We've got a hire firm that rents camera drones to film crews, and they want about 1,000 a year from us. It's a long-range 7 inch FPV quadcopter: a pilot in goggles flies it a few kilometres out, and an action camera of up to 160 g on top takes the film. Hirers land it badly on gravel and grass and throw it back in the case. One broken arm must not mean stripping the other three, and the firm wants few kinds of spare. They only fly on dry days, but there's plenty of dust.

It has to go in their case ready to fly, propellers and antennas on: 500 wide, 440 long, 200 high inside. Keep it under 800 g without pack and action camera. Their packs are six-cell, 22.2 V, up to 950 g, with two single-pole XT150 plugs. With the heaviest pack and the camera on, I want full thrust of at least four times the weight. The pilot's camera is 20 mm wide with an M2 thread in each side. It must set by hand from level to 30° up, stay put in flight, and see 100° across with no propeller in the picture. The action camera has the usual two 3 mm fingers and M5 bolt, and needs level to 40° up. The picture has to be steady. The digital video transmitter they use is 30.5 x 32.5 x 14.5 mm and screws down on a 25.5 mm square.

For making it, assume a normal small-aircraft shop: lathes and mills, moulding in plastic and rubber, casting, sheet metal, routers, several kinds of printing, an electronics assembler, and the usual suppliers of motor parts, radios and fasteners.

**Design reasoning**

**What it weighs and what it must lift**

I allow 760 g for the bare aircraft: 730 g of pieces and 30 g of leads. With a 950 g pack and a 160 g camera it takes off at 1.87 kg, or 18.3 N. Four times that is 73 N, so each rotor must give at least 18.3 N. I design for 23 N each, 92 N in all. At that thrust every kilogram aboard has to be pushed with 92 / 1.87 = 49 N, so the pack presses on its seat with 0.95 x 49, say 47 N. Those two figures, 23 N up at each motor and 47 N down on the top plate, size the frame.

**Keeping propellers out of the picture**

The propellers are 180 mm across. A plain X with a 327 mm diagonal puts the rotors at 116 mm each way from the middle. With the lens 131 mm ahead of the middle, the front discs then leave only about 94° clear, which is too little. So I spread the front rotors to x ±132, y -101, and set the rear ones at ±125, 101. The diagonal stays at 327 mm. From the lens, a front disc now begins 61° off straight ahead, giving 122° clear. Front and rear discs on each side are 202 mm apart at their centres and pass with 22 mm between them.

**Arms that come off one at a time**

A frame cut in one piece would be lighter by its screws, but one broken arm scraps it. I use four separate arms, 6 mm thick, clamped between a bottom plate and a counter plate of 3 mm each. Three M3 screws from below hold each arm. Left and right are the same piece turned over, so two kinds of arm cover all four corners. The roots meet under the board stack with 0.2 mm between them and don't interlock, so an arm slides out sideways.

The plates are routed from phenolic laminate. It insulates under soldered pads, and it doesn't screen the antennas as carbon would. The price is stiffness, which the arms can't do without. A rear arm is a cantilever of 124 mm with a 10 x 6 section. At 23 N its stress is 23 x 124 / 60 = 48 MPa; phenolic laminate bears about 100 MPa in bending, and carbon plate more. In phenolic it would also bend 23 x 124³ / (3 x 8,000 x 180) = 10 mm, which is a lot for a flight controller to work against. So all four arms are routed from carbon plate, and bend 23 x 124³ / (3 x 55,000 x 180) = 1.5 mm. The motor leads lie on them in their own insulation.

**Motors and propellers**

Each motor is a direct-drive outrunner with a 28 x 8 stator, wound for 1,250 rpm per volt. That is 0.0076 N m per ampere: 0.15 N m lasting at 20 A and 0.30 N m at 40 A. Moving 23 N of air through a 180 mm disc takes about 440 W in theory. At 22,000 rpm, 0.30 N m is 690 W, so the propeller must be 64% efficient. That is believable, but it needs a thrust stand. In a hover each rotor carries 4.6 N and needs about 0.06 N m, well inside the lasting rating.

We buy the wound stators, magnets and 685 bearings, and turn the base, cap, flux ring and shaft. The shaft slides through the inner rings, and one M3 screw and washer clamp them, so the bell comes off for cleaning after one screw. That matters with dust, because the bell is open for cooling.

The aircraft uses 4,000 propellers a year before spares, two of each hand, so injection moulding in polycarbonate pays for its tools. A blade of 2.3 g centred 42 mm out pulls 500 N at 22,000 rpm. Over the 29 mm² section just outside the hub blend that is 17 MPa. Bending from thrust comes on top and must be worked out against polycarbonate's yield, about 60 MPa, and its fatigue, and the propellers need a spin test. The trailing edge is 0.5 mm so that the melt fills it.

**The nose**

The pilot's camera sits between two milled 7075 plates, 3 mm thick and joined by two crossbars. They reach about 7 mm ahead of the glass, so a branch that gets in between the propellers hits the cage before the lens. Printed plates of the same section would be some forty times more flexible. The camera turns on its two M2 screws in silicone inserts. Friction on the silicone holds the setting, and a fence moulded on each insert stops the camera at level and at 35°. The action camera's fork stands on the top plate above, with three 3 mm fingers and 3.2 mm gaps. Its slots are cut back at 45° so that the camera's fingers can lean that far. The fork is printed in soft TPU, because stiff PA12 would pass the motors' vibration to the film. Its four screws also clamp the front of the top plate, so each has an aluminium sleeve under its head, which takes the pull off the TPU.

**Pack, boards and leads**

The pack lies on a 3 mm rubber pad on the 2 mm top plate, held by two 20 mm webbing straps. The pad stands above the 2.6 mm screw heads of the camera fork's base, so a long pack rests on rubber.

Below it is a 20 mm bay. The four-in-one speed controller and the flight controller sit on soft grommets on a 30.5 mm square, with the transmitter behind. Four motors at 40 A would draw 160 A, more than the 150 A plugs allow, so the speed controller limits the total. The battery leads are tied to a printed saddle round the middle standoffs, so a tug on a plug doesn't reach the solder. No two signal sockets on the flight controller have the same number of ways, so no lead fits the wrong one. Motor leads lie on the arms under lengths of polycarbonate channel.

At the tail, two video antennas lean back and splay apart. Of the two 900 MHz dipoles, one stands upright and one lies level, so a banked aircraft still has one that suits the link. Their holders, the arm guards and the nose cheeks are powder-printed PA12. These are small, varied shapes with clips and undercuts, and printing needs no tool for each. The guards have feet 20 mm long, which carry the aircraft on the ground. They hold the bottom plate 19 mm up and its lowest screw heads 17 mm. On 5 mm feet the heads would be only 2.2 mm up, and on gravel the belly would touch.

**Building and mending it**

Four root screws stand up through the bottom plate as pilots. The arms and counter plate drop over them, and the standoffs run down on top. Then come the camera cage, motors, boards, tail and top plate, with the propellers last, after the electrical test. To change an arm, the bench holds its stack nut with a spanner, unsolders three motor leads, removes three screws and slides the arm out. At the right front it also cuts the cable tie that holds the buzzer. The other arms stay clamped.

**Check against the brief**

- Case: met. It is 444 wide over the discs, 390 long from front disc to antenna tips and 192 high on its feet.
- Mass under 800 g: about 760 g by my estimate; to be weighed.
- Four times the weight: 92 / 18.3 = 5.0 on paper, about 4.8 at the 150 A limit; to be tested.
- 100° with no propeller: still open. The propellers leave 122° clear at both ends of the tilt. The cage plates are the tighter limit: with the camera level they leave 118° from the front of the glass, and less from the lens's pupil behind it, so the edges of the picture are to be tested. If the pupil lies over 2.7 mm back, the plates cut into 100° and must be trimmed. The camera's own field isn't specified yet, and must be 100° or more.
- Pilot's camera to 30°: met, 35°. At 20 mm wide it fits between the inserts. That it stays put in flight is to be tested.
- Action camera to 40°: to be tested. The fork allows 45°, but a camera that leans back comes over the front of the pack, so a tall, long pack may stop it sooner. The hire firm must say how long and tall its packs are; if one touches, the fork must be raised.
- One arm at a time, few spares: met, with a soldering iron needed. Two kinds each of arm, guard and propeller, and one of motor, serve all corners.
- Transmitter and pack plugs: met, by the 25.5 mm hole pattern and XT150 plugs.
- A few kilometres of range: to be tested, with the carbon arms on, because they can screen the antennas.
- Steady picture: to be tested, and this is the weakest point. The arms are carbon, but the plates that clamp them are phenolic. If the picture still shakes, the frame's plates must be carbon too, insulated under the speed controller, and the range tested again. The grade of TPU under the action camera is to be settled by test flights.
- Rough landings: to be tested. Drop tests must show that the guards' 20 mm feet don't snap. If they do, their roots need ribs between the motor screws, whose heads leave no room for a thicker foot.
- Dust: the bearings are shielded but the motors are open, so they need cleaning between hires. That this is enough isn't shown: it needs a dust trial, and the hire firm has yet to be asked if it will do the cleaning.

The motors' supply has no fuse or switch, because losing it in the air means a crash. A short there could start a fire, so the buyer must be asked whether that is acceptable, and until then this stays open. Pulling a battery plug isolates the aircraft.

design.py (build123d, millimetres) builds the pieces and their assembly, and ends with product, the parts list, where each made piece names the folder of its shop programs. Its other words: bodies: what moves as one, the first standing still; joins: how the copies of a body hold; joints: a tree, each at 0 in the pose drawn; holds_by: the pair that keeps a setting, or hand, or load; stops: copies that meet at the end of a range; cables: drawn only; order: each copy with the way it comes from, and how far; show: about six seconds of the product at work; in_place: wound, tied or threaded where it sits; yearly: how many are made in a year; spec: the ratings, loads, sizes and flows of such a product; drives: what moves each axis; tools: tool points with their payload; balances: it walks, flies, swims or balances; tolerances: datums, sizes and fits that matter, by piece. Part 1 of 3:

FILE: design.py
"""Long-range 7 inch FPV camera quadcopter. The nose points to -y, the left side is +x."""
from math import atan2, cos, degrees, hypot, radians, sin, tan

from build123d import *


# ---------------------------------------------------------------- layout
FRONT_ROTOR, FRONT_SWEEP = (132, -101), -19.5
REAR_ROTOR, REAR_SWEEP = (125, 101), 45
PLATE_T, ARM_T, TOP_T, PAD_T, BAY_H = 3, 6, 2, 3, 20  # the pad stands above the camera base and the holder's lip, so that the pack lies on rubber
Z_BOTTOM = 19  # height of the frame on its four guards
Z_ARM = Z_BOTTOM + PLATE_T
Z_DECK = Z_ARM + ARM_T
Z_BAY = Z_DECK + PLATE_T
Z_LID = Z_BAY + BAY_H
Z_TOP = Z_LID + TOP_T
NOSE_POST, FRONT_POST, MID_POST, TAIL_POST = (18, -103), (10, -67.5), (10, 3), (12, 81.5)
POST_D, POST_TAP, NOSE_POST_L, TAIL_POST_L = 5, 8, 23, 30
TAIL_SEAT = (POST_D + 0.1, Z_ARM + TAIL_POST_L - Z_LID)  # diameter and depth in the bottom plate
STACK_Y, STACK_PITCH = -34, 30.5  # standard 30.5 mm board pattern
VTX_Y, VTX_PITCH, VTX_SIZE = 36, 25.5, (30.5, 32.5, 14.5)
VTX_PATTERNS = {30.5: 3.2, VTX_PITCH: 1.8, 20: 2}  # standard transmitter patterns and their holes
M3_CLEAR, M2_CLEAR, TAPPING_CLEAR, TAPPING_PILOT = 3.2, 2.2, 2.4, 1.9
LEAD_IN = 0.3
THROUGH = 20  # length of a cut that runs out of its piece
PRINT_PLAY = 0.25  # a side, between a printed piece and what it fits round
CORNER_R = 2  # routed inside corners

# ---------------------------------------------------------------- arms and plates
ARM_W, EAR_W = 10, 15
FRONT_EAR, REAR_EAR = -96, -124  # ends of the clamped length, along the arm from the rotor axis
EAR_TAPER, EAR_SCREW_BACK = 4, 6
WAIST, ROOT_FRONT, ROOT_REAR, ROOT_GAP = 19, -73, 9, 0.1
MOTOR_CIRCLE, SHAFT_HOLE_D = 19, 7.5  # standard 19 x 19 motor face: 19 between opposite holes
ARM_TIP = [(-15.5, -ARM_W / 2), (-8.3, -12.2), (16.5, -13), (20.5, -9.5), (12.8, -2), (12.8, 7.7), (8.3, 12.2), (-8.3, 12.2), (-15.5, ARM_W / 2)]  # with its horn toward -y
VENT_D = 16  # opening under the stack
PRESS_NUT_D, PRESS_NUT_FLANGE, PRESS_NUT_H = 4.5, (6, 0.8), 2.8
PRESS_NUT_KNURL = 0.04  # its teeth bite 0.2 into the plate; drawn at their mean diameter
CAGE_SCREW, TONGUE_END = (16.5, -89), -93.2
BRACKET_SCREW, RX_SCREW_X, RX_Y = (13.5, 91), 14, 66
TAIL_END, TAIL_HALF, FORK = 104, 17, (8, 87)
TAIL_EDGE = [(WAIST, 15, 4), (WAIST, 55, 4), (TAIL_HALF, 59, 4), (TAIL_HALF, TAIL_END, 3), (FORK[0], TAIL_END), (*FORK, 4)]
# windows as y, width, length and corner radius
STACK_WINDOW, VTX_WINDOW, RX_WINDOW, NOSE_WINDOW = (STACK_Y, 7, 36, 3), (VTX_Y, 13, 26, 4), (RX_Y + 1, 16, 16, 4), (-82, 16, 12, 4)
TOP_END, TOP_NOTCH = 87, 7
TOP_EDGE = [(22, -107.5, 4), (22, -85, 3), (15, -78, 3), (15, -55), (16, -53), (16, -3), (18.5, -0.5), (18.5, 10.5), (16, 13),
            (16, 43), (15, 45), (15, 70), (16.5, 73), (16.5, TOP_END, 3), (TOP_NOTCH, TOP_END, 1), (TOP_NOTCH, 79)]
PAD_EDGE = [(3, -63), (16, -53), (16, 43), (7, 50.5)]
PAD_SLOT_X, PAD_SLOT_W, PAD_SLOTS, PAD_EYES, PAD_HOLE_D = 5.5, 5.5, [(-45, -26), (26.5, 46)], [-52, 18.5], 6.5
PAD_HATCH = 1.4  # pitch of the pad's anti-slip hatch, which is engraved and, like a knurl, not modelled
EYE = [(-2.6, -2), (-0.6, -4), (2.6, -2), (2.6, 2), (0.6, 4), (-2.6, 2)]
TOP_WINDOW = (61.5, 13, 19, 3)
COVER_L, COVER_W, COVER_H, COVER_WALL = 66, 9.4, 3.3, 1
FRONT_COVER, REAR_COVER = -88, -108
GUARD_WALL, GUARD_FLOOR, GUARD_PLAY, GUARD_OPEN, GUARD_CHAMFER = 1.9, 2, 0.3, -8, 1
GUARD_SEAT = (6.3, 1.5)  # spot face of a motor screw, and the floor under it
GUARD_FOOT = (15, 10)  # foot under the guard: diameters at its root and its end

# ---------------------------------------------------------------- motor, 2808; heights from the arm's top face
BELL_D, RING_Z, RIM_Z = 34, 5.5, 15.5
RING_BORE = 31  # a wall of 1.5 carries the magnets' flux below the steel's knee
STATOR_D, STATOR_H, STATOR_Z, STATOR_BORE, SLOTS = 28, 8, 6.5, 13, 12
TOOTH_W, YOKE_D, COIL_RISE = 3, 16.2, 1.7  # insulated laminations of 0.2; eight turns a tooth, in delta
POLES, AIR_GAP, MAGNET_ARC, GLUE = 14, 0.25, 21, 0.02  # north and south face the stator in turn
COMB_H, COMB_PLAY = 1.5, 0.04  # teeth on the cap's spigot space the magnets, with that play a side
BEARING_BORE, BEARING_D, BEARING_W, LOWER_BEARING_Z, UPPER_BEARING_Z = 5, 11, 5, 1, 9  # 685ZZ
BEARING_SPLIT, BEARING_PLAY, BEARING_PRESS = 7.3, 0.02, 0.01  # only the outer rings are pressed, lightly
BASE_D, BASE_T, BASE_NECK_D, BASE_SHOULDER_D = 29, 4, 14.6, 9.6
SCALLOP_D, SCALLOP_AT = 13, 14.5
JOURNAL_D = 4.99  # g6, ground: it slides through the inner rings, and the bell lifts off once its screw is out
COLLAR_D, COLLAR_H, FLANGE_D, FLANGE_H = 6.8, 0.4, 9, 0.8  # the collar stands on the upper inner ring, the cap's boss on the flange
SEAT_D, SEAT_PRESS, CAP_BOSS_D = 5.5, 0.03, 11  # the seat is ground
SPIGOT_BORE, RECESS_D, CAP_Z = 29, 26.8, 16.7  # the recess is room for the windings
RELIEF_W, RELIEF_DEPTH = 0.5, 0.15  # run-out of the wheel under the collar and over the flange
COLLAR_Z = UPPER_BEARING_Z + BEARING_W
FLANGE_Z = COLLAR_Z + COLLAR_H
SEAT_Z = FLANGE_Z + FLANGE_H
SPIGOT_Z = STATOR_Z + STATOR_H
RIM_H, RIM_R, CAP_HUB_D, HUB_STEP, PROP_Z = 1.7, 0.5, 13, 0.3, 20
SPOKE_KNEE, SPOKE_FOOT_R = (14, 19.5, 5), 0.3  # radius and height at which the spokes arch down to the rim, and the arch's radius
SPOKES, SPOKE_W, WINDOW_R, WINDOW_CORNER = POLES, 1, (7.5, 15.9), 1.1  # the foot of each spoke is a tooth of the comb
SHAFT_TOP, SHAFT_BORE, SHAFT_THREAD_Z, SHAFT_TAP = 34, 2.5, 25, 8  # standard 5 mm propeller shaft, M5
WASHER_D, WASHER_T, CLAMP_GAP = 7, 0.5, 0.5  # the end screw clamps both inner rings and their spacer to the collar, so that they can't creep
SPACER_BORE, SPACER_RIM, SPACER_STEP = 5.1, 9.2, 0.7  # the rim keeps it in line while the shaft is out
SPACER_MATCH = 0.02  # plus or minus, on its length and on both faces of the base's shoulder, so that the screw's pull stays off the balls
SPACER_Z = LOWER_BEARING_Z + BEARING_W
SPACER_L = UPPER_BEARING_Z - SPACER_Z
SHAFT_END = LOWER_BEARING_Z + CLAMP_GAP

# ---------------------------------------------------------------- propeller, 180 mm, three blades
HUB_D, HUB_H, HUB_BORE, BLADES, HUB_DRAFT = 13.5, 7.5, 5.1, 3, 1
LAND, TAPER_POWER = 0.5, 8
# radius; leading and trailing edge, across; their heights; thickness; that of the trailing edge. The pitch is 90 at three quarters of the radius.
BLADE = [(4.5, 4.8, -4.8, 4.6, 2.6, 3.4, 1.4), (5.5, 5.0, -4.8, 4.9, 2.3, 3.3, 1.3), (6.5, 5.2, -4.8, 5.2, 2.1, 3.2, 1.2), (7.5, 5.5, -4.8, 5.4, 1.8, 3.1, 1.1),
         (9, 5.9, -4.9, 5.8, 1.5, 3.0, 1.0), (11, 6.7, -5.2, 6.1, 1.1, 2.7, 0.7), (14, 7.9, -5.7, 6.5, 0.8, 2.4, LAND), (21, 9.9, -6.2, 6.8, 0.6, 2.1, LAND),
         (30, 11.0, -5.9, 6.7, 0.7, 1.9, LAND), (42, 11.2, -5.0, 6.1, 0.9, 1.8, LAND), (56, 10.5, -4.1, 5.0, 1.2, 1.7, LAND), (70, 8.7, -3.7, 3.9, 1.4, 1.6, LAND),
         (80, 6.4, -3.9, 3.2, 1.5, 1.5, LAND), (85, 4.8, -4.1, 2.9, 1.5, 1.5, LAND), (88, 3.0, -4.2, 2.6, 1.5, 1.4, LAND), (90, -0.2, -4.3, 2.1, 1.5, 1.3, LAND)]
BLEND_L, BLEND_H = 2.5, 0.9  # the blend of each skin into the hub
CAMBER, NOSE, SKIN_SPOTS = 0.035, 0.15, 10  # camber and length of the round nose, as shares of the chord

# ---------------------------------------------------------------- nose
CAGE_X, CAGE_T, CAGE_CHAMFER, CHAMFER_END = 11.5, 3, 0.6, -112
CAGE_OUT = CAGE_X + CAGE_T
Z_FOOT, FOOT_X, FOOT_Y = Z_DECK - 3, 21, (-106.3, -85.8)
CAGE_END = -94.7
TONGUE_EDGE = [(FOOT_X - 0.3, TONGUE_END), (FOOT_X - 0.3, -85.5), (15, -80)]  # of the counter plate; carries the cage
CROSSBAR_SEAT_D = 4.1
CROSSBARS, CROSSBAR_D, CROSSBAR_L, CROSSBAR_TAP = [(-140, 23), (-97.8, 45)], 4, 25, 6
CAGE_EDGE = [(-143.3, 19.7, 3), (-116, 19.7), (-111, Z_FOOT), (FOOT_Y[1], Z_FOOT, 0), (FOOT_Y[1], Z_DECK, 0), (CAGE_END, Z_DECK, 1.6),
             (CAGE_END, Z_LID, 0.5), (-107.8, Z_LID), (-110.3, 52.5), (-132, 52.5), (-138.3, 44), (-138.3, 32.5), (-143.3, 25, 3)]
CAGE_SLOTS, CAGE_SLOT_W = [[(-116.5, 48.6), (-126.5, 48.6), (-130.8, 43.3)], [(-134, 25.5), (-121.5, 25.5), (-116.5, 31)]], 1.8
PIVOT, CAMERA_TILT, TILT_RANGE, LENS_DROP = (-121.5, 40.3), 25, (0, 35), 3
INSERT_SIZE, INSERT_R, INSERT_LEAN, INSERT_PITCH = (5.6, 11), 0.8, 35, 6  # the upper of its two screws is the camera's pivot
CAMERA_W, CAMERA_H, CAMERA_BACK, CAMERA_FRONT, LENS_D, LENS_FRONT = 20, 19.5, 11, 2.5, 17.5, 10
INSERT_PROUD, INSERT_PRESS = 0.1, 0.2  # beyond the cage's face, and a side into its window
LOW_HEAD, INSERT_SEAT = (3.8, 1), (4, 1.1)  # diameter and height of the screws' heads, and of the counterbores that sink them
INSERT_FLANGE = 1  # lies between the camera and the cage plate
FENCE_W, FENCE_H, FENCE_REACH = 1.6, 1, (4, 7)  # on the flange, above and below the pivot; the camera's front meets it at both ends of its tilt
INSERT_NUT, INSERT_NUT_DEPTH = (4, 1), 1.6  # the lower screw draws this M2 nut up, which swells the insert in its window
CHEEK_IN, CHEEK_X, CHEEK_Y, WING_X, WING_END = CAGE_OUT + PRINT_PLAY, 23, (-108.2, -85), 15.5, -62
CHEEK_FLANK = [(CHEEK_IN, CHEEK_Y[0]), (CHEEK_X, CHEEK_Y[0], 3.5), (CHEEK_X, CHEEK_Y[1], 1)]
CHEEK_WING = [(WING_X, -79), (WING_X, WING_END, 2), (12.8, WING_END, 0.5), (11, WING_END - 2), (12, -72), (13, -80), (CHEEK_IN, CHEEK_Y[1])]
SKID_FACET, WING_FACET = [(-102, 29), (-96, 20.5), (-91.5, 20.5), (-86, 26), (-86, 34.5), (-89, 37.5), (-94.5, 37.5)], [(-76, 47), (-65, 47), (-65, 39), (-69, 37)]
CHEEK_PIPS = [(20, -96), (14, -74)]  # give way under the top plate, so that it seats on its standoffs
CHEEK_REBATE = [(-106, Z_LID + 2), (-98.5, Z_LID - 4), (CHEEK_Y[1] + 3, Z_LID - 4), (CHEEK_Y[1] + 3, Z_LID + 2)]
CHEEK_SKIRT = [(CHEEK_Y[0], 26.5), (-105, 26.5), *SKID_FACET[1:3], (CHEEK_Y[1], 27), (CHEEK_Y[1], Z_BAY), (CHEEK_Y[0], Z_BAY)]
MOUNT_T, MOUNT_SEAT, WIDE_HEAD_D, MOUNT_SLEEVE_D = 2.5, 1, 7, 5  # the sleeves take the screws' pull off the soft base
MOUNT_EDGE = [(22.3, -107.8, 4), (22.3, -99.5, 3), (12.5, -93), (12.5, -74), (15, -71), (15, -62.8, 4), (6.5, -62.8), (4, -67)]
FINGER_T, FINGER_GAP, FINGER_R, BOLT, BOLT_HOLE = 3, 3.2, 7.5, (-96, 63.5), 5.3  # action camera finger joint, M5
FINGER_OUT = 1.5 * FINGER_T + FINGER_GAP
FINGER_FOOT = (-105.5, -76)
FINGER_TILT, FINGER_ROOM = 45, 0.5  # the slots' back walls lean as far as the action camera tilts up, and stand that clear of its fingers

# ---------------------------------------------------------------- tail
SMA_AT, SMA_LEAN, SMA_SPLAY, SMA_D, ROOF_T = (6.8, 89.8, 59.7), 39, 15, 6.35, 3  # RP-SMA bulkhead, 1/4-36
SMA_TAIL, SMA_NUT_T, SMA_NUT_FLATS = 6.5, 1.8, 8
NUT_TRAP = (8.3, 2.1)  # keys the nut inside the block; the socket is screwed into it from above and threadlocked
ROOF_HALF, ROOF_FRONT, FLANK, RIDGE_R, EAVE_R = 12, 5.8, (18.5, -16), 9, 2.5  # in the plane of the two antennas, about the sockets' seats
BLOCK_Y, BLOCK_FOOT, BLOCK_R, PIGTAIL_SLOT = (82, 95), 49.5, 1.3, 4  # the foot stands in the top plate's notch
EAR_R, EAR_H, EAR_SEAT, EAR_ROUND, HEAD_ROOM_D = 4.8, 4.2, 1.2, 1, 6.2  # screw ears of the antenna mount and the upright holder
ANTENNA = dict(nut=(5, 11.5, 12), sleeve=(26, 6.4), boot=(38.5, 5.8), stem=(153.5, 4.3), collar=(157.5, 6), head=(168.5, 16))
DIPOLE_AT, DIPOLE_LEAN, DIPOLE_HALF, DIPOLE_WIRE, DIPOLE_TIP = (28, 87.3, 87.4), 12, 79, 1.6, (12, 3.2)
TEE_D, TEE_HALF, TEE_STEM, TEE_GRIP = 5.4, 19.5, 7, 0.3  # the clips are that much closer than the soft tee
UPRIGHT_TIP = 83
BENT_LEG = [(0.2, -1.7, -28), (1.2, -5.4, -46.5), (3.8, -10, -64.5)]  # the lower leg is soft and drawn bent; even straight it would clear the floor
COLUMN_X, COLUMN_W, COLUMN_R, COLUMN_FLARE = (17.2, 25), 7.6, 2.4, 2  # at its head; it is that much thicker at its foot
COLUMN_TOP, COLUMN_L, HEAD_SLOPE, HEAD_R, HEEL_Z, HEEL = 18.2, 56, 20, 1.8, Z_TOP, (3, 5)  # its top is that far above the dipole's feed
CLIP_AT, CLIP_T, CLIP_R, CLIP_GAP, CLIP_OUT, CLIP_ROUND = (15.2, -15), 4, 4.8, 4, 5.4, 0.9
FEED_NOTCH = [(1, -8, 0), (-1.3, -4.4, 3), (-4.3, -2.6, 1.5), (-4.3, 3.2, 1.5), (-0.8, 3.8, 1.2), (1, 7, 0)]  # in the column, round the dipole's feed
FEED_HOLE_D = 3  # passes the lead's U.FL plug
LIP_X, LIP_Y, LIP_Z = (16.8, 19.6), (68, 83), (50, 52.5, 56)  # heights of its underside, its tip and its root
LEVEL_DIPOLE = (98, 30)
FLOOR_Y, FLOOR_T = (90.5, 108), 2  # between the rails
JAW_X, JAW_T, JAW_GAP, JAW_BARB, JAW_TOP = (7, 11), 1.8, 4.8, (1.3, 2), 4  # four sprung jaws hold the level dipole in the rails' notches; heights from its axis
STEM_FORK, STEM_SLOT = (9, 3, 11), 4.6  # round its feed stem, so that it can't slide sideways
RAIL_X, SLEEVE_D, SLEEVE_H, BOSS_D = (12, 16), 9, 7, 5
RAIL_EDGE = [(83, Z_ARM), (113, Z_ARM), (116, 24.5), (122.5, 33), (121.5, 37), (105, 37), (102.5, 34.3), (88, 34.3), (83, Z_ARM + SLEEVE_H)]
GPS_SCREWS, GPS_Y, GPS_Z, GPS_SIZE = [(109.5, 32.5), (118, 32.5)], (106, 128), (29, 43), (18, 18, 6.5)
RX_SIZE, TRAY_T = (22, 18, 5), 1.6

# ---------------------------------------------------------------- electrics
BOARD_T, BOARD_HOLE = 1.6, 4  # standard stack boards, with holes for M3 grommets
ESC_SIZE, Z_ESC, ESC_PADS = (41, 44), 35.4, [-10, -6, -2, 2, 6, 10]
BATTERY_PAD_AT, BATTERY_PAD, BATTERY_LEAD_AT = (6.3, 19.5), (9, 4.5, 0.2), (8, 20.5)
ESC_CORNER = 18.6
FC_SIZE, FC_R, Z_FC = 38, 3.5, 42  # outline
Z_STACK_NUT, GROMMET_D, GROMMET_JOINT = 44.4, 6.6, 39.6
SH_DEPTH, SH_H, SH_PLUG_OUT, SH_GRIP = 4.25, 2.9, 1.8, 0.04  # JST SH, 1 mm pitch
SOCKET_EDGE = 18.3
# ways, place along the edge, -1 front or 1 rear; no two have the same ways, so no lead fits another's socket
FC_SOCKETS = {"esc": (10, 3.5, -1), "buzzer": (2, -7.5, -1), "video": (6, -5.7, 1), "radio": (8, 5.3, 1)}
RECEIVER_WAYS, VTX_SOCKET_AT, RX_SOCKET_AT = 4, (-9, 10.5), (-2.5, -2.5)  # the sockets at the leads' far ends
USB_SIZE, USB_EDGE = (8.94, 7.35, 3.2), -19.3  # USB-C
CAPACITOR_D, CAPACITOR_L, CAPACITOR_Y, Z_CAPACITOR, CAPACITOR_LEG = 10, 16, -4.5, 37.2, (2.5, 1.5)
BATTERY_LEAD_D, TIE_W, TIE_T, TIE_HEAD = 5, 2.5, 1, (3.6, 4.5)
Z_BATTERY_LEAD = Z_ESC + BOARD_T + BATTERY_PAD[2] + BATTERY_LEAD_D / 2
# the saddle beds the capacitor, and takes the pull of the battery leads to the two middle standoffs
LEAD_SADDLE_EDGE, LEAD_SADDLE_T, CRADLE_W, CRADLE_Y, CRADLE_H = [(12.5, -11.5, 1), (16.5, -5), (14, 7.5)], 2, 8.6, (-3.5, 7.5), 3.7
LEAD_HEADING, LEAD_TIE_AT, LEAD_SEAT, LEAD_SHELF = 60, 5.5, (-1.6, 4.5), 1.6
PLUG_D, PLUG_L, PLUG_CUP, BULLET_D, BULLET_L = 12.5, 37, 12, 6, 12  # XT150: plus is the socket and minus the pin, so the pack can't be crossed
SHROUD_D, SHROUD_BORE, SHROUD_END = 14, 12.1, 30  # round the pin; takes the nose of the pack's socket
# place, heading and rise of the plugs as they hang with no pack on; mated, they slant up along the pack's sides, under the rear strap
RED_PLUG, BLACK_PLUG = ((34, 12, 41), 19, 47), ((-33, 13, 46), 128, 8)
PHASE_D, PHASE_PITCH, WIRE_D = 2, 2.2, 0.8
HARNESS_SLACK = 2  # from the lower plug to the harness's loop, so that the upper plug goes in and out with both boards seated
PHASE_SLEEVE, PHASE_SLEEVE_T = (-26, -19), 0.3  # heat-shrink, where the leads leave the motor
BUZZER_AT, BUZZER_SEAT, BUZZER_BRIDGE, BRIDGE_T = -106, 4.4, 7, (1.2, 1.6)  # its holder: height, length, and thickness of deck and legs
BUZZER_MIDDLE, BUZZER_SIZE, BUZZER_R, BUZZER_ROUND = (-1, -5), (15, 10, 3), 3.5, (0.8, 1.8)  # over the clear sleeve; radii in plan, below and above
BUZZER_BOARD_Z, BUZZER_RIM = (0.3, 1.1), 0.8
CAN_AT, CAN_D, CAN_H, CHIP_AT, CHIP_SIZE = 2.5, 8, 3.5, (-4.2, 0.3), (3.2, 6, 1.4)
BUZZER_TIE_AT, BUZZER_TIE_SKEW = -3.1, 8
STRAP_W, STRAP_T, STRAP_TAPER = 20, 1.5, (16, 2.5)
STITCH, STITCH_PITCH, STITCH_IN, STITCHED = (2.6, 0.7, 0.5), 3.8, 1.8, 28  # the seams; the lining is stitched for that length from the top plate
STRAP_DATUM = 15  # the heights in both straps are taken from there
Z_STRAP = Z_LID - STRAP_DATUM - STRAP_T / 2
FRONT_STRAP = dict(y=-35, yaw=-8, buckle=(-50, 40.5),
                   loop=[(-24, 35.8), (-36, 38), (-48, 39.8), (-53, 40), (-56.5, 43), (-51, 50), (-42, 56), (-29, 61.3), (-14, 63.2), (0, 60.5), (12, 55.5), (19.5, 48.5), (21, 41), (19.3, 36.3)],
                   flap=[(-56, 42.5), (-57, 45), (-52, 51), (-42.7, 57.1), (-29.4, 62.5), (-14, 64.5), (0, 62), (12, 58.7), (22, 54.5)])
REAR_STRAP = dict(y=30, yaw=2, buckle=(-52.5, 56.5),
                  loop=[(-23, 36.3), (-35, 42), (-46, 50.5), (-52, 56), (-55.5, 61), (-52.5, 67), (-44, 72.5), (-32, 76), (-15, 78.7), (0, 81), (12, 78.6), (22, 71), (27.5, 61), (26.8, 49), (22.5, 41), (18.4, 36.4)],
                  flap=[(-55.3, 60.5), (-55.8, 63), (-53.4, 67.9), (-44.5, 73.7), (-32.3, 77.2), (-15.2, 80), (0, 82.3), (11, 80.8), (19, 77), (25.5, 72.5)])

UP = (Align.CENTER, Align.CENTER, Align.MIN)
DOWN = (Align.CENTER, Align.CENTER, Align.MAX)
SIDES = (1, -1)


# ================================================================ sketch helpers
def profile(points, radius=0):
    """A face through (x, y) or (x, y, corner radius)."""
    with BuildSketch() as sketch:
        Polygon(*[p[:2] for p in points], align=None)
        for p in points:
            r = p[2] if len(p) > 2 else radius
            if r:
                fillet(sketch.vertices().sort_by_distance((p[0], p[1], 0))[0], r)
    return sketch.sketch


def both_sides(half):
    """The points of one side, then their mirror images in x on the way back."""
    return [*half, *[(-p[0], *p[1:]) for p in reversed(half)]]


def pairs(*points):
    return [(side * p[0], *p[1:]) for p in points for side in SIDES]


def square(pitch, y=0):
    return pairs((pitch / 2, y - pitch / 2), (pitch / 2, y + pitch / 2))


def polar(radius, angle):
    return radius * cos(radians(angle)), radius * sin(radians(angle))


def stroke(points, width):
    """A round-ended slot along a polyline."""
    with BuildSketch() as sketch:
        for a, b in zip(points, points[1:]):
            SlotCenterPoint(((a[0] + b[0]) / 2, (a[1] + b[1]) / 2), b, width)
    return sketch.sketch


def windows(*rows):
    """Round-cornered openings on the middle line."""
    with BuildSketch() as sketch:
        for y, width, length, radius in rows:
            with Locations((0, y)):
                RectangleRounded(width, length, radius)
    return sketch.sketch


def turned(points):
    """A solid of revolution about z through (radius, z) or (radius, z, corner radius)."""
    with BuildPart() as part:
        with BuildSketch(Plane.XZ):
            add(profile(points))
        revolve(axis=Axis.Z)
    return part.part


def on_arm(front, along, across=0):
    """A point of a left arm in the frame's x and y."""
    (x, y), sweep = (FRONT_ROTOR, FRONT_SWEEP) if front else (REAR_ROTOR, REAR_SWEEP)
    c, s = polar(1, sweep)
    return x + along * c - across * s, y + along * s + across * c


def arm_place(front, side, z, along=0):
    x, y = on_arm(front, along)
    sweep = FRONT_SWEEP if front else REAR_SWEEP
    return Location((side * x, y, z), (0, 0, sweep if side > 0 else 180 - sweep))


def ear(front):
    """Corners of the clamped length of a left arm, front edge first."""
    end = FRONT_EAR if front else REAR_EAR
    return [on_arm(front, s, v) for s, v in ((end - EAR_TAPER, -EAR_W / 2), (end, -ARM_W / 2), (end, ARM_W / 2), (end - EAR_TAPER, EAR_W / 2))]


FRONT_ROOT = [(15, ROOT_FRONT), on_arm(True, -117, -EAR_W / 2)], [(*on_arm(True, -121, EAR_W / 2), 4), (WAIST, -46, 4)]
REAR_ROOT = [(WAIST, -20, 4), (*on_arm(False, -151, -EAR_W / 2), 4)], [on_arm(False, -138, EAR_W / 2)]
EAR_SCREWS = pairs(on_arm(True, FRONT_EAR - EAR_SCREW_BACK), on_arm(False, REAR_EAR - EAR_SCREW_BACK))
STACK_SCREWS = square(STACK_PITCH, STACK_Y)
BAY_POSTS = pairs(FRONT_POST, MID_POST)
MOTOR_SCREWS = [polar(MOTOR_CIRCLE / 2, angle) for angle in (-45, -135, 45, 135)]
CLAMP_EDGE = [*FRONT_ROOT[0], *ear(True), *FRONT_ROOT[1], *REAR_ROOT[0], *ear(False), *REAR_ROOT[1]]


def arm_tip(hand):
    """The horn points forward on the front arms and back on the rear ones."""
    return [(s, hand * v) for s, v in ARM_TIP[::hand]]


def make_arm(front):
    """Drawn as the left arm; the right one is the same piece turned over."""
    corners = ear(front)
    shank = [on_arm(front, *p) for p in arm_tip(1 if front else -1)]
    blade = [*corners[:2], *shank, *corners[2:]]
    if front:  # the four roots face each other under the stack, 0.2 apart
        edge = [(ROOT_GAP, ROOT_FRONT, 1), *FRONT_ROOT[0], *blade, *FRONT_ROOT[1], (WAIST, STACK_Y - ROOT_GAP, 1),
                (VENT_D / 2, STACK_Y - ROOT_GAP, 1), (VENT_D / 2, -57), (ROOT_GAP, -61, 1)]
        holes = [FRONT_POST, STACK_SCREWS[0], EAR_SCREWS[0]]
    else:
        edge = [(VENT_D / 2, STACK_Y + ROOT_GAP, 1), (WAIST, STACK_Y + ROOT_GAP, 1), *REAR_ROOT[0], *blade, *REAR_ROOT[1], (ROOT_GAP, ROOT_REAR, 1),
                (ROOT_GAP, -4, 1), (VENT_D / 2, -8)]
        holes = [MID_POST, STACK_SCREWS[2], EAR_SCREWS[2]]
    with BuildPart() as arm:
        with BuildSketch():
            add(profile(edge, CORNER_R))
            with Locations(*holes, *[on_arm(front, *p) for p in MOTOR_SCREWS]):
                Circle(M3_CLEAR / 2, mode=Mode.SUBTRACT)
            with Locations(on_arm(front, 0)):
                Circle(SHAFT_HOLE_D / 2, mode=Mode.SUBTRACT)
        extrude(amount=ARM_T)
    return arm.part


def make_front_arm():
    return make_arm(True)


def make_rear_arm():
    return make_arm(False)


def make_bottom_plate():
    with BuildPart() as plate:
        with BuildSketch():
            add(profile(both_sides([*CLAMP_EDGE, *TAIL_EDGE]), CORNER_R))
            with Locations(*BAY_POSTS, *STACK_SCREWS, *EAR_SCREWS, *pairs(TAIL_POST)):
                Circle(M3_CLEAR / 2, mode=Mode.SUBTRACT)
            for pitch, hole in VTX_PATTERNS.items():
                with Locations(*square(pitch, VTX_Y)):
                    Circle(hole / 2, mode=Mode.SUBTRACT)
            with Locations(*pairs(BRACKET_SCREW, (RX_SCREW_X, RX_Y))):
                Circle(TAPPING_CLEAR / 2, mode=Mode.SUBTRACT)
            add(windows(STACK_WINDOW, VTX_WINDOW, RX_WINDOW), mode=Mode.SUBTRACT)
        extrude(amount=PLATE_T)
        with Locations(*pairs((*TAIL_POST, PLATE_T))):
            Hole(TAIL_SEAT[0] / 2, TAIL_SEAT[1])
    return plate.part


def make_counter_plate():
    with BuildPart() as plate:
        with BuildSketch():
            add(profile(both_sides([*TONGUE_EDGE, *CLAMP_EDGE]), CORNER_R))
            with Locations(*BAY_POSTS):
                Circle(M3_CLEAR / 2, mode=Mode.SUBTRACT)
            with Locations(*STACK_SCREWS, *EAR_SCREWS, *pairs(CAGE_SCREW)):
                Circle(PRESS_NUT_D / 2, mode=Mode.SUBTRACT)
            add(windows(STACK_WINDOW, NOSE_WINDOW), mode=Mode.SUBTRACT)
        extrude(amount=PLATE_T)
    return plate.part


def pad_openings():
    with BuildSketch() as sketch:
        for start, end in PAD_SLOTS:
            with Locations(*pairs((PAD_SLOT_X, (start + end) / 2))):
                RectangleRounded(PAD_SLOT_W, end - start, 2.2)
        for y in PAD_EYES:
            for side in SIDES:
                add(profile([(side * (PAD_SLOT_X + u), y + v) for u, v in EYE], 1.3))
    return sketch.sketch


def make_top_plate():
    with BuildPart() as plate:
        with BuildSketch():
            add(profile(both_sides(TOP_EDGE), CORNER_R))
            with Locations(*BAY_POSTS, *pairs(NOSE_POST, TAIL_POST)):
                Circle(M3_CLEAR / 2, mode=Mode.SUBTRACT)
            add(pad_openings(), mode=Mode.SUBTRACT)
            add(windows(TOP_WINDOW), mode=Mode.SUBTRACT)
        extrude(amount=TOP_T)
    return plate.part


def make_battery_pad():
    with BuildPart() as pad:
        with BuildSketch():
            add(profile(both_sides(PAD_EDGE), CORNER_R))
            add(pad_openings(), mode=Mode.SUBTRACT)
            with Locations(*pairs(MID_POST)):
                Circle(PAD_HOLE_D / 2, mode=Mode.SUBTRACT)
        extrude(amount=PAD_T)
    return pad.part


def make_standoff(length, outside=POST_D, thread=3, depth=POST_TAP):
    """Tapped at both ends; the tap drill runs through."""
    r, m, core = outside / 2, thread / 2, {3: 1.25, 2: 0.8}[thread]
    with BuildPart() as post:
        add(turned([(m, 0), (r - LEAD_IN, 0), (r, LEAD_IN), (r, length - LEAD_IN), (r - LEAD_IN, length), (m, length),
                    (m, length - depth), (core, length - depth), (core, depth), (m, depth)]))
    return post.part


def make_bay_standoff():
    return make_standoff(BAY_H)


def make_nose_standoff():
    return make_standoff(NOSE_POST_L)


def make_tail_standoff():
    return make_standoff(TAIL_POST_L)


def make_crossbar():
    return make_standoff(CROSSBAR_L, CROSSBAR_D, 2, CROSSBAR_TAP)


def cover_section():
    a, b, top = COVER_W / 2, COVER_W / 2 - COVER_WALL, COVER_H - COVER_WALL
    return both_sides([(b, top - 0.3), (b, 0), (a, 0), (a, COVER_H - 0.9), (a - 0.25, COVER_H - 0.25), (a - 0.9, COVER_H)]) + [(0.3 - b, top), (b - 0.3, top)]


def make_wire_cover():
    with BuildPart() as cover:
        with BuildSketch(Plane.YZ):
            Polygon(*cover_section(), align=None)
        extrude(amount=COVER_L)
    return cover.part


def make_arm_guard(hand):
    """Origin on the rotor axis, at the arm's underside."""
    tip = profile(arm_tip(hand), CORNER_R)
    with BuildSketch() as outer:
        add(tip)
        offset(amount=GUARD_WALL + GUARD_PLAY)
    with BuildPart() as guard:
        extrude(outer.sketch, amount=-GUARD_FLOOR)
        chamfer(guard.edges().group_by(Axis.Z)[0], GUARD_CHAMFER)
        with BuildSketch():
            add(outer.sketch)
            offset(tip, amount=GUARD_PLAY, mode=Mode.SUBTRACT)
            with Locations((GUARD_OPEN, 0)):
                Rectangle(40, 40, align=(Align.MAX, Align.CENTER), mode=Mode.SUBTRACT)
        extrude(amount=ARM_T)
        add(turned([(0, -Z_ARM), (GUARD_FOOT[1] / 2, -Z_ARM), (GUARD_FOOT[0] / 2, -GUARD_FLOOR), (0, -GUARD_FLOOR)]))
        Cylinder(SHAFT_HOLE_D / 2 - 0.5, Z_ARM, align=DOWN, mode=Mode.SUBTRACT)
        with Locations(*MOTOR_SCREWS):
            Cylinder(M3_CLEAR / 2 + 0.1, GUARD_FLOOR, align=DOWN, mode=Mode.SUBTRACT)
        with Locations(*[(x, y, -GUARD_SEAT[1]) for x, y in MOTOR_SCREWS]):
            Cylinder(GUARD_SEAT[0] / 2, Z_ARM, align=DOWN, mode=Mode.SUBTRACT)
    return guard.part


def make_arm_guard_a():
    return make_arm_guard(1)


def make_arm_guard_b():
    return make_arm_guard(-1)


# ================================================================ motor
def base_section():
    bore, step, tube = (BEARING_D - BEARING_PRESS) / 2, BASE_SHOULDER_D / 2, STATOR_BORE / 2 - GLUE
    low, top = SPACER_Z, COLLAR_Z
    return [(bore + LEAD_IN, 0), (BASE_D / 2 - LEAD_IN, 0), (BASE_D / 2, LEAD_IN), (BASE_D / 2, BASE_T - LEAD_IN), (BASE_D / 2 - LEAD_IN, BASE_T),
            (BASE_NECK_D / 2, BASE_T), (BASE_NECK_D / 2, STATOR_Z), (tube, STATOR_Z), (tube, top - LEAD_IN), (tube - LEAD_IN, top),
            (bore + LEAD_IN, top), (bore, top - LEAD_IN), (bore, UPPER_BEARING_Z), (step, UPPER_BEARING_Z), (step, low), (bore, low), (bore, LEAD_IN)]


def make_motor_base():
    with BuildPart() as base:
        add(turned(base_section()))
        with PolarLocations(SCALLOP_AT, 4):  # air and lead ways
            Cylinder(SCALLOP_D / 2, BASE_T, align=UP, mode=Mode.SUBTRACT)
        with Locations(*MOTOR_SCREWS):
            Cylinder(1.5, BASE_T, align=UP, mode=Mode.SUBTRACT)
    return base.part


def make_stator_core():
    r = STATOR_D / 2
    with BuildPart() as core:
        with BuildSketch():
            Circle(r)
            Circle(r - 1, mode=Mode.SUBTRACT)
            with PolarLocations(r, SLOTS, 180 / SLOTS):
                Rectangle(3, 1.5, mode=Mode.SUBTRACT)
            with PolarLocations(r - 3.5, SLOTS):
                Rectangle(6, TOOTH_W)
            Circle(YOKE_D / 2)
            Circle(STATOR_BORE / 2, mode=Mode.SUBTRACT)
        extrude(amount=STATOR_H)
    return core.part


def make_winding():
    inner, outer, height = 8.3, 12.5, STATOR_H + 2 * COIL_RISE
    with BuildPart() as coil:
        for radius, width in ((inner, 4), (outer, 6.2)):
            with BuildSketch(Plane.YZ.offset(radius)):
                with Locations((0, STATOR_H / 2)):
                    RectangleRounded(width, height, 1.8)
        loft()
        Box(2 * outer + 1, TOOTH_W, STATOR_H, align=UP, mode=Mode.SUBTRACT)
    with BuildPart() as winding:
        with PolarLocations(0, SLOTS):
            add(coil.part)
        add(turned([(7.8, -1.3), (8.8, -1.3), (8.8, -0.3), (7.8, -0.3)]))  # links between the coils
    return winding.part


def make_magnet():
    with BuildPart() as magnet:
        with BuildSketch():
            Polygon((0, 0), polar(20, -MAGNET_ARC / 2), polar(20, MAGNET_ARC / 2), align=None)
            Circle(RING_BORE / 2 - GLUE, mode=Mode.INTERSECT)
            Circle(STATOR_D / 2 + AIR_GAP, mode=Mode.SUBTRACT)
        extrude(amount=STATOR_H)
    return magnet.part


def ring_section():
    a, b = RING_BORE / 2, BELL_D / 2
    return [(a, RING_Z), (b - LEAD_IN, RING_Z), (b, RING_Z + LEAD_IN), (b, RIM_Z), (a + LEAD_IN, RIM_Z), (a, RIM_Z - LEAD_IN)]


def make_flux_ring():
    with BuildPart() as ring:
        add(turned(ring_section()))
    return ring.part


def cap_crown():
    """From the rim's edge, over the arch of the spokes, to the propeller's seat."""
    return [(BELL_D / 2, RIM_Z + RIM_H, RIM_R), (WINDOW_R[1], RIM_Z + RIM_H, SPOKE_FOOT_R), SPOKE_KNEE, (CAP_HUB_D / 2 + HUB_STEP, PROP_Z - HUB_STEP), (CAP_HUB_D / 2, PROP_Z)]


def cap_section():
    seat, spigot, low = SEAT_D / 2, RING_BORE / 2 - GLUE, SPIGOT_Z - COMB_H
    return [(seat + LEAD_IN, SEAT_Z), (SPIGOT_BORE / 2, SEAT_Z), (SPIGOT_BORE / 2, low), (spigot - LEAD_IN, low), (spigot, low + LEAD_IN), (spigot, RIM_Z),
            (BELL_D / 2, RIM_Z), *cap_crown(), (seat, PROP_Z), (seat, SEAT_Z + LEAD_IN)]


def magnet_pocket(inset=0):
    """The gap between two teeth of the comb, about +x; inset draws its flanks in."""
    apex = (inset - COMB_PLAY) / sin(radians(MAGNET_ARC / 2))
    return [(x, side * (x - apex) * tan(radians(MAGNET_ARC / 2))) for x, side in ((BELL_D / 2 + 2, -1), (STATOR_D / 2 - 1, -1), (STATOR_D / 2 - 1, 1), (BELL_D / 2 + 2, 1))]


def cap_window():
    half = 180 / SPOKES
    apex = SPOKE_W / 2 / sin(radians(half))
    with BuildSketch() as window:
        Polygon((apex, 0), (apex + 20, -20 * tan(radians(half))), (apex + 20, 20 * tan(radians(half))), align=None)
        Circle(WINDOW_R[1], mode=Mode.INTERSECT)
        Circle(WINDOW_R[0], mode=Mode.SUBTRACT)
        fillet(window.vertices(), WINDOW_CORNER)
    return window.sketch


def make_bell_cap():
    with BuildPart() as cap:
        add(turned(cap_section()))
        with BuildSketch(Plane.XY.offset(SEAT_Z)):  # room for the windings, round the boss
            Circle(RECESS_D / 2)
            Circle(CAP_BOSS_D / 2, mode=Mode.SUBTRACT)
        extrude(amount=CAP_Z - SEAT_Z, mode=Mode.SUBTRACT)
        with BuildSketch(Plane.XY.offset(SPIGOT_Z)):
            with PolarLocations(0, POLES):
                Polygon(*magnet_pocket()[::-1], align=None)
        extrude(amount=-COMB_H, mode=Mode.SUBTRACT)
        with BuildSketch():
            with PolarLocations(0, SPOKES):
                add(cap_window())
        extrude(amount=PROP_Z, mode=Mode.SUBTRACT)
    return cap.part


def shaft_section(stock=0):
    """stock: left a side on the journal and the seat, for grinding."""
    journal, seat, bore, end = JOURNAL_D / 2 + stock, (SEAT_D + SEAT_PRESS) / 2 + stock, SHAFT_BORE / 2, SHAFT_END
    return [(1.5, end), (journal - LEAD_IN, end), (journal, end + LEAD_IN), (journal, COLLAR_Z), (COLLAR_D / 2, COLLAR_Z), (COLLAR_D / 2, FLANGE_Z),
            (FLANGE_D / 2, FLANGE_Z), (FLANGE_D / 2, SEAT_Z), (seat, SEAT_Z), (seat, PROP_Z - 0.5), (2.5, PROP_Z),
            (2.5, SHAFT_TOP - 0.5), (2, SHAFT_TOP), (bore, SHAFT_TOP), (bore, end + SHAFT_TAP), (1.5, end + SHAFT_TAP)]


RELIEFS = [(BEARING_BORE - 2 * RELIEF_DEPTH, COLLAR_Z - RELIEF_W), (SEAT_D - 2 * RELIEF_DEPTH, SEAT_Z)]  # diameter and lower side


def make_motor_shaft():
    with BuildPart() as shaft:
        add(turned(shaft_section()))
        for d, z in RELIEFS:
            with Locations((0, 0, z)):
                add(make_ring(d, FLANGE_D + 1, RELIEF_W), mode=Mode.SUBTRACT)
    return shaft.part


def spacer_section():
    bore, face, rim = SPACER_BORE / 2, COLLAR_D / 2, SPACER_RIM / 2
    return [(bore + LEAD_IN, SPACER_L), (face, SPACER_L), (face, SPACER_L - SPACER_STEP), (rim, SPACER_L - SPACER_STEP), (rim, SPACER_STEP), (face, SPACER_STEP),
            (face, 0), (bore, 0), (bore, SPACER_L - LEAD_IN)]


def make_bearing_spacer():
    with BuildPart() as spacer:
        add(turned(spacer_section()))
    return spacer.part


def make_ring(bore, outside, width, edge=0):
    """Bearing rings and washers."""
    with BuildPart() as ring:
        Cylinder(outside / 2, width, align=UP)
        if edge:
            chamfer(ring.edges().filter_by(GeomType.CIRCLE), edge)
        Cylinder(bore / 2, width, align=UP, mode=Mode.SUBTRACT)
    return ring.part


# ================================================================ propeller
def blade_point(row, hand, t, skin=0):
    """At the share t of the chord from the leading edge: skin 1 on the back, -1 on the face, 0 on the camber line."""
    r, lead, trail, z_lead, z_trail, thick, land = row
    across = lead + (trail - lead) * t
    blend = BLEND_H * min(max(1 - (hypot(r, across) - HUB_D / 2) / BLEND_L, 0), 1.1) ** 2
    half = (thick / 2 - (thick - land) / 2 * t ** TAPER_POWER + blend) * (1 - max(1 - t / NOSE, 0) ** 2) ** 0.5 if skin else 0
    return r, hand * across, z_lead + (z_trail - z_lead) * t + CAMBER * (lead - trail) * 4 * t * (1 - t) + skin * half


def make_propeller(hand):
    """hand 1 turns anticlockwise seen from above. The hub is solid, and the blades flare into it."""
    sections, spots = [], [k / SKIN_SPOTS for k in range(-SKIN_SPOTS, SKIN_SPOTS + 1)]
    for row in BLADE:
        skin = [blade_point(row, hand, u * u, 1 if u > 0 else -1) for u in spots]
        with BuildLine() as aerofoil:
            add(Edge.make_spline(skin, parameters=spots))
            Line(skin[-1], skin[0])
        sections.append(Face(aerofoil.wire()))
    with BuildPart() as blade:
        loft(sections)
    draft = HUB_H * tan(radians(HUB_DRAFT))
    with BuildPart() as propeller:
        Cone(HUB_D / 2, HUB_D / 2 - draft, HUB_H, align=UP, rotation=(0, 0, 180 / BLADES))
        with PolarLocations(0, BLADES):
            add(blade.part)
        Cone(HUB_BORE / 2 + draft / 2, HUB_BORE / 2, HUB_H, align=UP, mode=Mode.SUBTRACT)
    return propeller.part


def make_propeller_ccw():
    return make_propeller(1)


def make_propeller_cw():
    return make_propeller(-1)


# ================================================================ nose
INSERT_T = CAGE_OUT + INSERT_PROUD - CAMERA_W / 2
INSERT_SCREW = polar(INSERT_PITCH, -90 - INSERT_LEAN)

def insert_window():
    """In the frame's y and z, about the pivot."""
    with BuildSketch() as window:
        with Locations(polar(INSERT_PITCH / 2, -90 - INSERT_LEAN)):
            RectangleRounded(*INSERT_SIZE, INSERT_R, rotation=-INSERT_LEAN)
    return window.sketch


def make_cage_plate(side):
    with BuildPart() as plate:
        with BuildSketch(Plane.YZ.offset(CAGE_X)):
            add(profile(CAGE_EDGE, CORNER_R))
            with Locations(PIVOT):
                add(insert_window(), mode=Mode.SUBTRACT)
            for slot in CAGE_SLOTS:
                add(stroke(slot, CAGE_SLOT_W), mode=Mode.SUBTRACT)
            with Locations(*CROSSBARS):
                Circle(M2_CLEAR / 2, mode=Mode.SUBTRACT)
        extrude(amount=CAGE_T)
        rear = plate.part.split(Plane.XZ.offset(-CHAMFER_END), keep=Keep.BOTTOM)
        split(bisect_by=Plane.XZ.offset(-CHAMFER_END))  # only the length ahead of the cheek is chamfered
        chamfer(plate.faces().sort_by(Axis.X)[-1].outer_wire().edges().sort_by(Axis.Y)[:-1], CAGE_CHAMFER)
        add(rear)
        with BuildSketch(Plane.YZ.offset(CAGE_X)):
            with Locations((sum(FOOT_Y) / 2, (Z_FOOT + Z_DECK) / 2)):
                Rectangle(FOOT_Y[1] - FOOT_Y[0], Z_DECK - Z_FOOT)
        extrude(amount=FOOT_X - CAGE_X)
        with BuildSketch(Plane.YZ.offset(CAGE_X)):  # seats of the crossbars
            with Locations(*CROSSBARS):
                Circle(CROSSBAR_SEAT_D / 2)
        extrude(amount=CROSSBAR_L / 2 - CAGE_X, mode=Mode.SUBTRACT)
        with Locations((*NOSE_POST, Z_FOOT), (*CAGE_SCREW, Z_FOOT)):
            Cylinder(M3_CLEAR / 2, Z_DECK - Z_FOOT, align=UP, mode=Mode.SUBTRACT)
        if side < 0:
            mirror(about=Plane.YZ, mode=Mode.REPLACE)
    return plate.part


def make_cage_plate_left():
    return make_cage_plate(1)


def make_cage_plate_right():
    return make_cage_plate(-1)


def insert_nut_pocket():
    with BuildSketch() as pocket:
        with Locations(INSERT_SCREW):
            RegularPolygon(INSERT_NUT[0] / 2, 6, major_radius=False, rotation=90 - INSERT_LEAN)
    return pocket.sketch


def make_camera_insert(side):
    """Lies in its x and y as it does in the frame's y and z; the origin is on the pivot, at the camera's side."""
    ahead, (low, high) = CAMERA_FRONT + FENCE_W / 2, TILT_RANGE
    ends = [Vector(-ahead, reach).rotate(Axis.Z, -tilt) for reach, tilt in ((FENCE_REACH[0], low), (-FENCE_REACH[1], high))]
    knee = polar(ahead / cos(radians(high - low) / 2), 180 - (low + high) / 2)
    fence = stroke([(ends[0].X, ends[0].Y), knee, (ends[1].X, ends[1].Y)], FENCE_W)
    with BuildPart() as insert:
        with BuildSketch():
            offset(insert_window(), amount=INSERT_FLANGE + INSERT_PRESS)
            add(profile([(ends[0].X, ends[0].Y), knee, (0, 0), (0, ends[0].Y)]))  # backs the fence's upper arm
            add(fence)
        extrude(amount=CAGE_X - CAMERA_W / 2)
        with BuildSketch():
            offset(insert_window(), amount=INSERT_PRESS)
        extrude(amount=INSERT_T)
        extrude(fence, amount=-FENCE_H)
        with Locations((0, 0, INSERT_T), (*INSERT_SCREW, INSERT_T)):
            CounterBoreHole(1.05, INSERT_SEAT[0] / 2, INSERT_SEAT[1], INSERT_T)
        extrude(insert_nut_pocket(), amount=INSERT_NUT_DEPTH, mode=Mode.SUBTRACT)
        if side < 0:
            mirror(about=Plane.XY, mode=Mode.REPLACE)
    return insert.part


def make_camera_insert_left():
    return make_camera_insert(1)


def make_camera_insert_right():
    return make_camera_insert(-1)


def make_camera():
    """Origin on the tilt axis; it looks along -y."""
    axis = -LENS_DROP
    with BuildPart() as camera:
        with BuildSketch(Plane.XZ.offset(-CAMERA_BACK)):
            with Locations((0, axis)):
                RectangleRounded(CAMERA_W, CAMERA_H, 3)
        extrude(amount=CAMERA_BACK + CAMERA_FRONT)
        chamfer(camera.faces().sort_by(Axis.Y)[-1].edges(), 1)
        r = LENS_D / 2
        with Locations(Location((0, 0, axis), (90, 0, 0))):
            add(turned([(0, CAMERA_FRONT), (r - 1.2, CAMERA_FRONT), (r - 1.2, 4.5), (r, 5), (r, LENS_FRONT - 1.2), (r - 1.2, LENS_FRONT), (6.3, LENS_FRONT),
                        (6.3, LENS_FRONT - 0.6), (5.8, LENS_FRONT - 0.6), (5.8, LENS_FRONT), (5, LENS_FRONT), (5, LENS_FRONT - 1.5), (0, LENS_FRONT - 1.5)]))
        with Locations(*pairs((CAMERA_W / 2, 0, 0))):
            Cylinder(1, 9, rotation=(0, 90, 0), mode=Mode.SUBTRACT)
    return camera.part


def make_lens():
    with BuildPart() as lens:
        with BuildSketch(Plane.XZ):
            with BuildLine():
                Polyline((0, 1.4), (0, 0), (5, 0), (5, 0.5))
                TangentArc((0, 1.4), (5, 0.5), tangent=(1, 0))
            make_face()
        revolve(axis=Axis.Z)
    return lens.part


def make_cheek(side):
    with BuildPart() as cheek:
        with BuildSketch(Plane.XY.offset(Z_BAY)):
            add(profile([*CHEEK_FLANK, *CHEEK_WING]))
            with Locations(FRONT_POST):
                Circle(POST_D / 2 + 1.5)
        extrude(amount=BAY_H - PRINT_PLAY)
        with Locations(*[(x, y, Z_LID - PRINT_PLAY) for x, y in CHEEK_PIPS]):
            Cone(0.9, 0.6, PRINT_PLAY, align=UP)
        with BuildSketch(Plane.XY.offset(Z_BAY)):  # the skirt covers the cage's foot
            add(profile([*CHEEK_FLANK, (FOOT_X + PRINT_PLAY, CHEEK_Y[1]), (FOOT_X + PRINT_PLAY, FOOT_Y[0] - PRINT_PLAY), (CHEEK_IN, FOOT_Y[0] - PRINT_PLAY)]))
        wall = extrude(amount=-Z_BAY, mode=Mode.PRIVATE)
        with BuildSketch(Plane.YZ):
            Polygon(*CHEEK_SKIRT, align=None)
        add(wall & extrude(amount=CHEEK_X, mode=Mode.PRIVATE))
        with BuildSketch(Plane.YZ.offset(CHEEK_X)):  # raised facet of the skid
            Polygon(*SKID_FACET, align=None)
        extrude(amount=1, taper=45)
        with BuildSketch(Plane.YZ.offset(CHEEK_X)):  # rebate under the top plate
            Polygon(*CHEEK_REBATE, align=None)
        extrude(amount=-0.8, taper=45, mode=Mode.SUBTRACT)
        with BuildSketch(Plane.YZ.offset(WING_X)):  # facet in the wing
            Polygon(*WING_FACET, align=None)
        extrude(amount=-0.6, taper=45, mode=Mode.SUBTRACT)
        with Locations((*NOSE_POST, Z_BAY), (*FRONT_POST, Z_BAY)):
            Cylinder(POST_D / 2 + PRINT_PLAY, BAY_H, align=UP, mode=Mode.SUBTRACT)
        with Locations((CHEEK_IN, NOSE_POST[1], Z_BAY)):  # the nose post's bore opens toward the cage
            Box(POST_D, 3.5, BAY_H, align=UP, mode=Mode.SUBTRACT)
        with Locations((CHEEK_IN, CROSSBARS[1][0] - 1.2, Z_BAY)):  # room for the crossbar's screw, the press nut and its screw
            Box(2.8, 7.6, CROSSBARS[1][1] + 2.8 - Z_BAY, align=UP, mode=Mode.SUBTRACT)
        with BuildSketch(Plane.XY.offset(Z_BAY)):
            SlotCenterPoint((CAGE_X, CAGE_SCREW[1]), CAGE_SCREW, PRESS_NUT_FLANGE[0] + 2 * PRINT_PLAY)
        extrude(amount=2.6, mode=Mode.SUBTRACT)
        if side < 0:
            mirror(about=Plane.YZ, mode=Mode.REPLACE)
    return cheek.part


def make_cheek_left():
    return make_cheek(1)


def make_cheek_right():
    return make_cheek(-1)


def make_mount_sleeve():
    return make_ring(M3_CLEAR, MOUNT_SLEEVE_D, MOUNT_SEAT)


def make_action_mount():
    bolt = (BOLT[0], BOLT[1] - Z_TOP)
    with BuildSketch() as finger:
        with Locations(bolt):
            Circle(FINGER_R)
        with Locations((sum(FINGER_FOOT) / 2, MOUNT_T - 0.5)):
            Rectangle(FINGER_FOOT[1] - FINGER_FOOT[0], 1)
        make_hull()
        with Locations(bolt):
            Circle(BOLT_HOLE / 2, mode=Mode.SUBTRACT)
    with BuildPart() as mount:
        extrude(profile(both_sides(MOUNT_EDGE), CORNER_R), amount=MOUNT_T)
        with BuildSketch(Plane.YZ):
            add(finger.sketch)
        extrude(amount=FINGER_OUT, both=True)
        with BuildSketch(*[Plane.YZ.offset(side * (FINGER_T + FINGER_GAP) / 2) for side in SIDES]):
            with Locations(Location(bolt, -FINGER_TILT)):
                Rectangle(2 * (FINGER_R + FINGER_ROOM), 4 * FINGER_R)
            with Locations(bolt):
                Rectangle(2 * FINGER_R, 4 * FINGER_R, align=(Align.MAX, Align.CENTER))
            with Locations((BOLT[0], MOUNT_T)):
                Rectangle(8 * FINGER_R, 4 * FINGER_R, align=(Align.CENTER, Align.MIN), mode=Mode.INTERSECT)
        extrude(amount=FINGER_GAP / 2, both=True, mode=Mode.SUBTRACT)
        with Locations(*[(x, y, MOUNT_T) for x, y in pairs(NOSE_POST, FRONT_POST)]):
            CounterBoreHole(MOUNT_SLEEVE_D / 2 + 0.1, WIDE_HEAD_D / 2 + PRINT_PLAY, MOUNT_T - MOUNT_SEAT, MOUNT_T)
    return mount.part


# ================================================================ tail
def sma_place(side):
    """On the roof of the antenna mount, z along the antenna."""
    return Pos(side * SMA_AT[0], *SMA_AT[1:]) * Rot(-SMA_LEAN, 0, 0) * Rot(0, side * SMA_SPLAY, 0)


def make_antenna_mount():
    """A solid block with a gabled roof, square to each antenna; the pigtails leave by two slots in its front."""
    roof = lambda x: (x, (SMA_AT[0] - x) * tan(radians(SMA_SPLAY)))
    leaning = Plane(Pos(0, *SMA_AT[1:]) * Rot(90 - SMA_LEAN, 0, 0))
    brow = leaning.from_local_coords((0, 0, ROOF_FRONT))
    face = lambda y: (y, brow.Z + (y - brow.Y) / tan(radians(SMA_LEAN)))  # of the roof's front, which leans with the antennas
    with BuildPart() as mount:
        with BuildSketch(leaning):
            add(profile([(*roof(0), RIDGE_R), *both_sides([(*roof(ROOF_HALF), EAVE_R), FLANK])]))
        extrude(amount=THROUGH, both=True)
        with BuildSketch(Plane.YZ):
            add(profile([*[(y, BLOCK_FOOT) for y in BLOCK_Y], (*face(BLOCK_Y[1]), 0), (*face(BLOCK_Y[0]), 2 * EAVE_R)], 1.5 * BLOCK_R))
        extrude(amount=FLANK[0], both=True, mode=Mode.INTERSECT)
        fillet(mount.edges().filter_by(lambda e: e.geom_type != GeomType.LINE or all(abs((e % 0).dot(way)) < 0.999 for way in (leaning.x_dir, leaning.z_dir))), BLOCK_R)
        with Locations(*pairs((TOP_NOTCH - PRINT_PLAY + FLANK[0] / 2, TOP_END + PRINT_PLAY, Z_TOP))):  # it sits on the top plate's two ends
            Box(FLANK[0], THROUGH, THROUGH, align=(Align.CENTER, Align.MAX, Align.MAX), mode=Mode.SUBTRACT)
        for side, height in zip(SIDES, (EAR_SEAT, EAR_H)):  # the left ear lies under that of the upright holder
            with Locations((side * TAIL_POST[0], TAIL_POST[1], Z_TOP)):
                add(turned([(0, 0), (EAR_R, 0), (EAR_R, height, EAR_ROUND if side < 0 else 0), (0, height)]))
        with Locations(*pairs((*TAIL_POST, Z_TOP))):
            Cylinder(M3_CLEAR / 2 + 0.1, EAR_H, align=UP, mode=Mode.SUBTRACT)
        with Locations(*pairs((*TAIL_POST, Z_TOP + EAR_SEAT))):
            Cylinder(HEAD_ROOM_D / 2, THROUGH, align=UP, mode=Mode.SUBTRACT)
        for side in SIDES:
            under_roof = Plane(sma_place(side)).offset(-ROOF_T)
            with Locations(sma_place(side)):
                Cylinder(SMA_D / 2 + PRINT_PLAY, 2 * SMA_TAIL, mode=Mode.SUBTRACT)
            with BuildSketch(under_roof):  # the nut slides in from behind
                RegularPolygon(NUT_TRAP[0] / 2, 6, major_radius=False, rotation=30)
                Rectangle(NUT_TRAP[0], THROUGH, align=(Align.CENTER, Align.MIN))
            extrude(amount=-NUT_TRAP[1], mode=Mode.SUBTRACT)
            with BuildSketch(under_roof.offset(-NUT_TRAP[1])):
                with Locations((0, -THROUGH / 2)):
                    SlotCenterToCenter(THROUGH, PIGTAIL_SLOT, rotation=90)
            extrude(amount=-THROUGH, mode=Mode.SUBTRACT)
    return mount.part


def make_sma_jack():
    with BuildPart() as jack:
        add(turned([(0, -SMA_TAIL), (1.4, -SMA_TAIL), (1.4, 0.7 - SMA_TAIL), (SMA_D / 2, 0.7 - SMA_TAIL), (SMA_D / 2, 8.6), (SMA_D / 2 - 0.4, 9), (0, 9)]))
        with BuildSketch():
            RegularPolygon(SMA_NUT_FLATS / 2, 6, major_radius=False, rotation=30)
        extrude(amount=SMA_NUT_T)
    return jack.part


def make_antenna_stem():
    low, high, grip = ANTENNA["nut"]
    steps, z = [], high
    for name in ("sleeve", "boot", "stem", "collar"):
        steps += [(ANTENNA[name][1] / 2, z), (ANTENNA[name][1] / 2, z := ANTENNA[name][0])]
    with BuildPart() as stem:
        add(turned([(0, 9), (SMA_D / 2, 9), (SMA_D / 2, low), (grip / 2 - 0.4, low), (grip / 2, low + 0.4), (grip / 2, high - 0.4), (grip / 2 - 0.4, high), *steps, (0, z)]))
        with Locations((0, 0, low)):
            with PolarLocations(grip / 2 + 0.3, 12):
                Cylinder(0.9, high - low, align=UP, mode=Mode.SUBTRACT)
    return stem.part


def make_antenna_element():
    low, (high, d) = ANTENNA["collar"][0], ANTENNA["head"]
    with BuildPart() as element:
        add(turned([(0, low), (2, low), (2, low + 1.5), (d / 2 - 0.8, low + 1.5), (d / 2 - 0.8, high - 1), (0, high - 1)]))
    return element.part
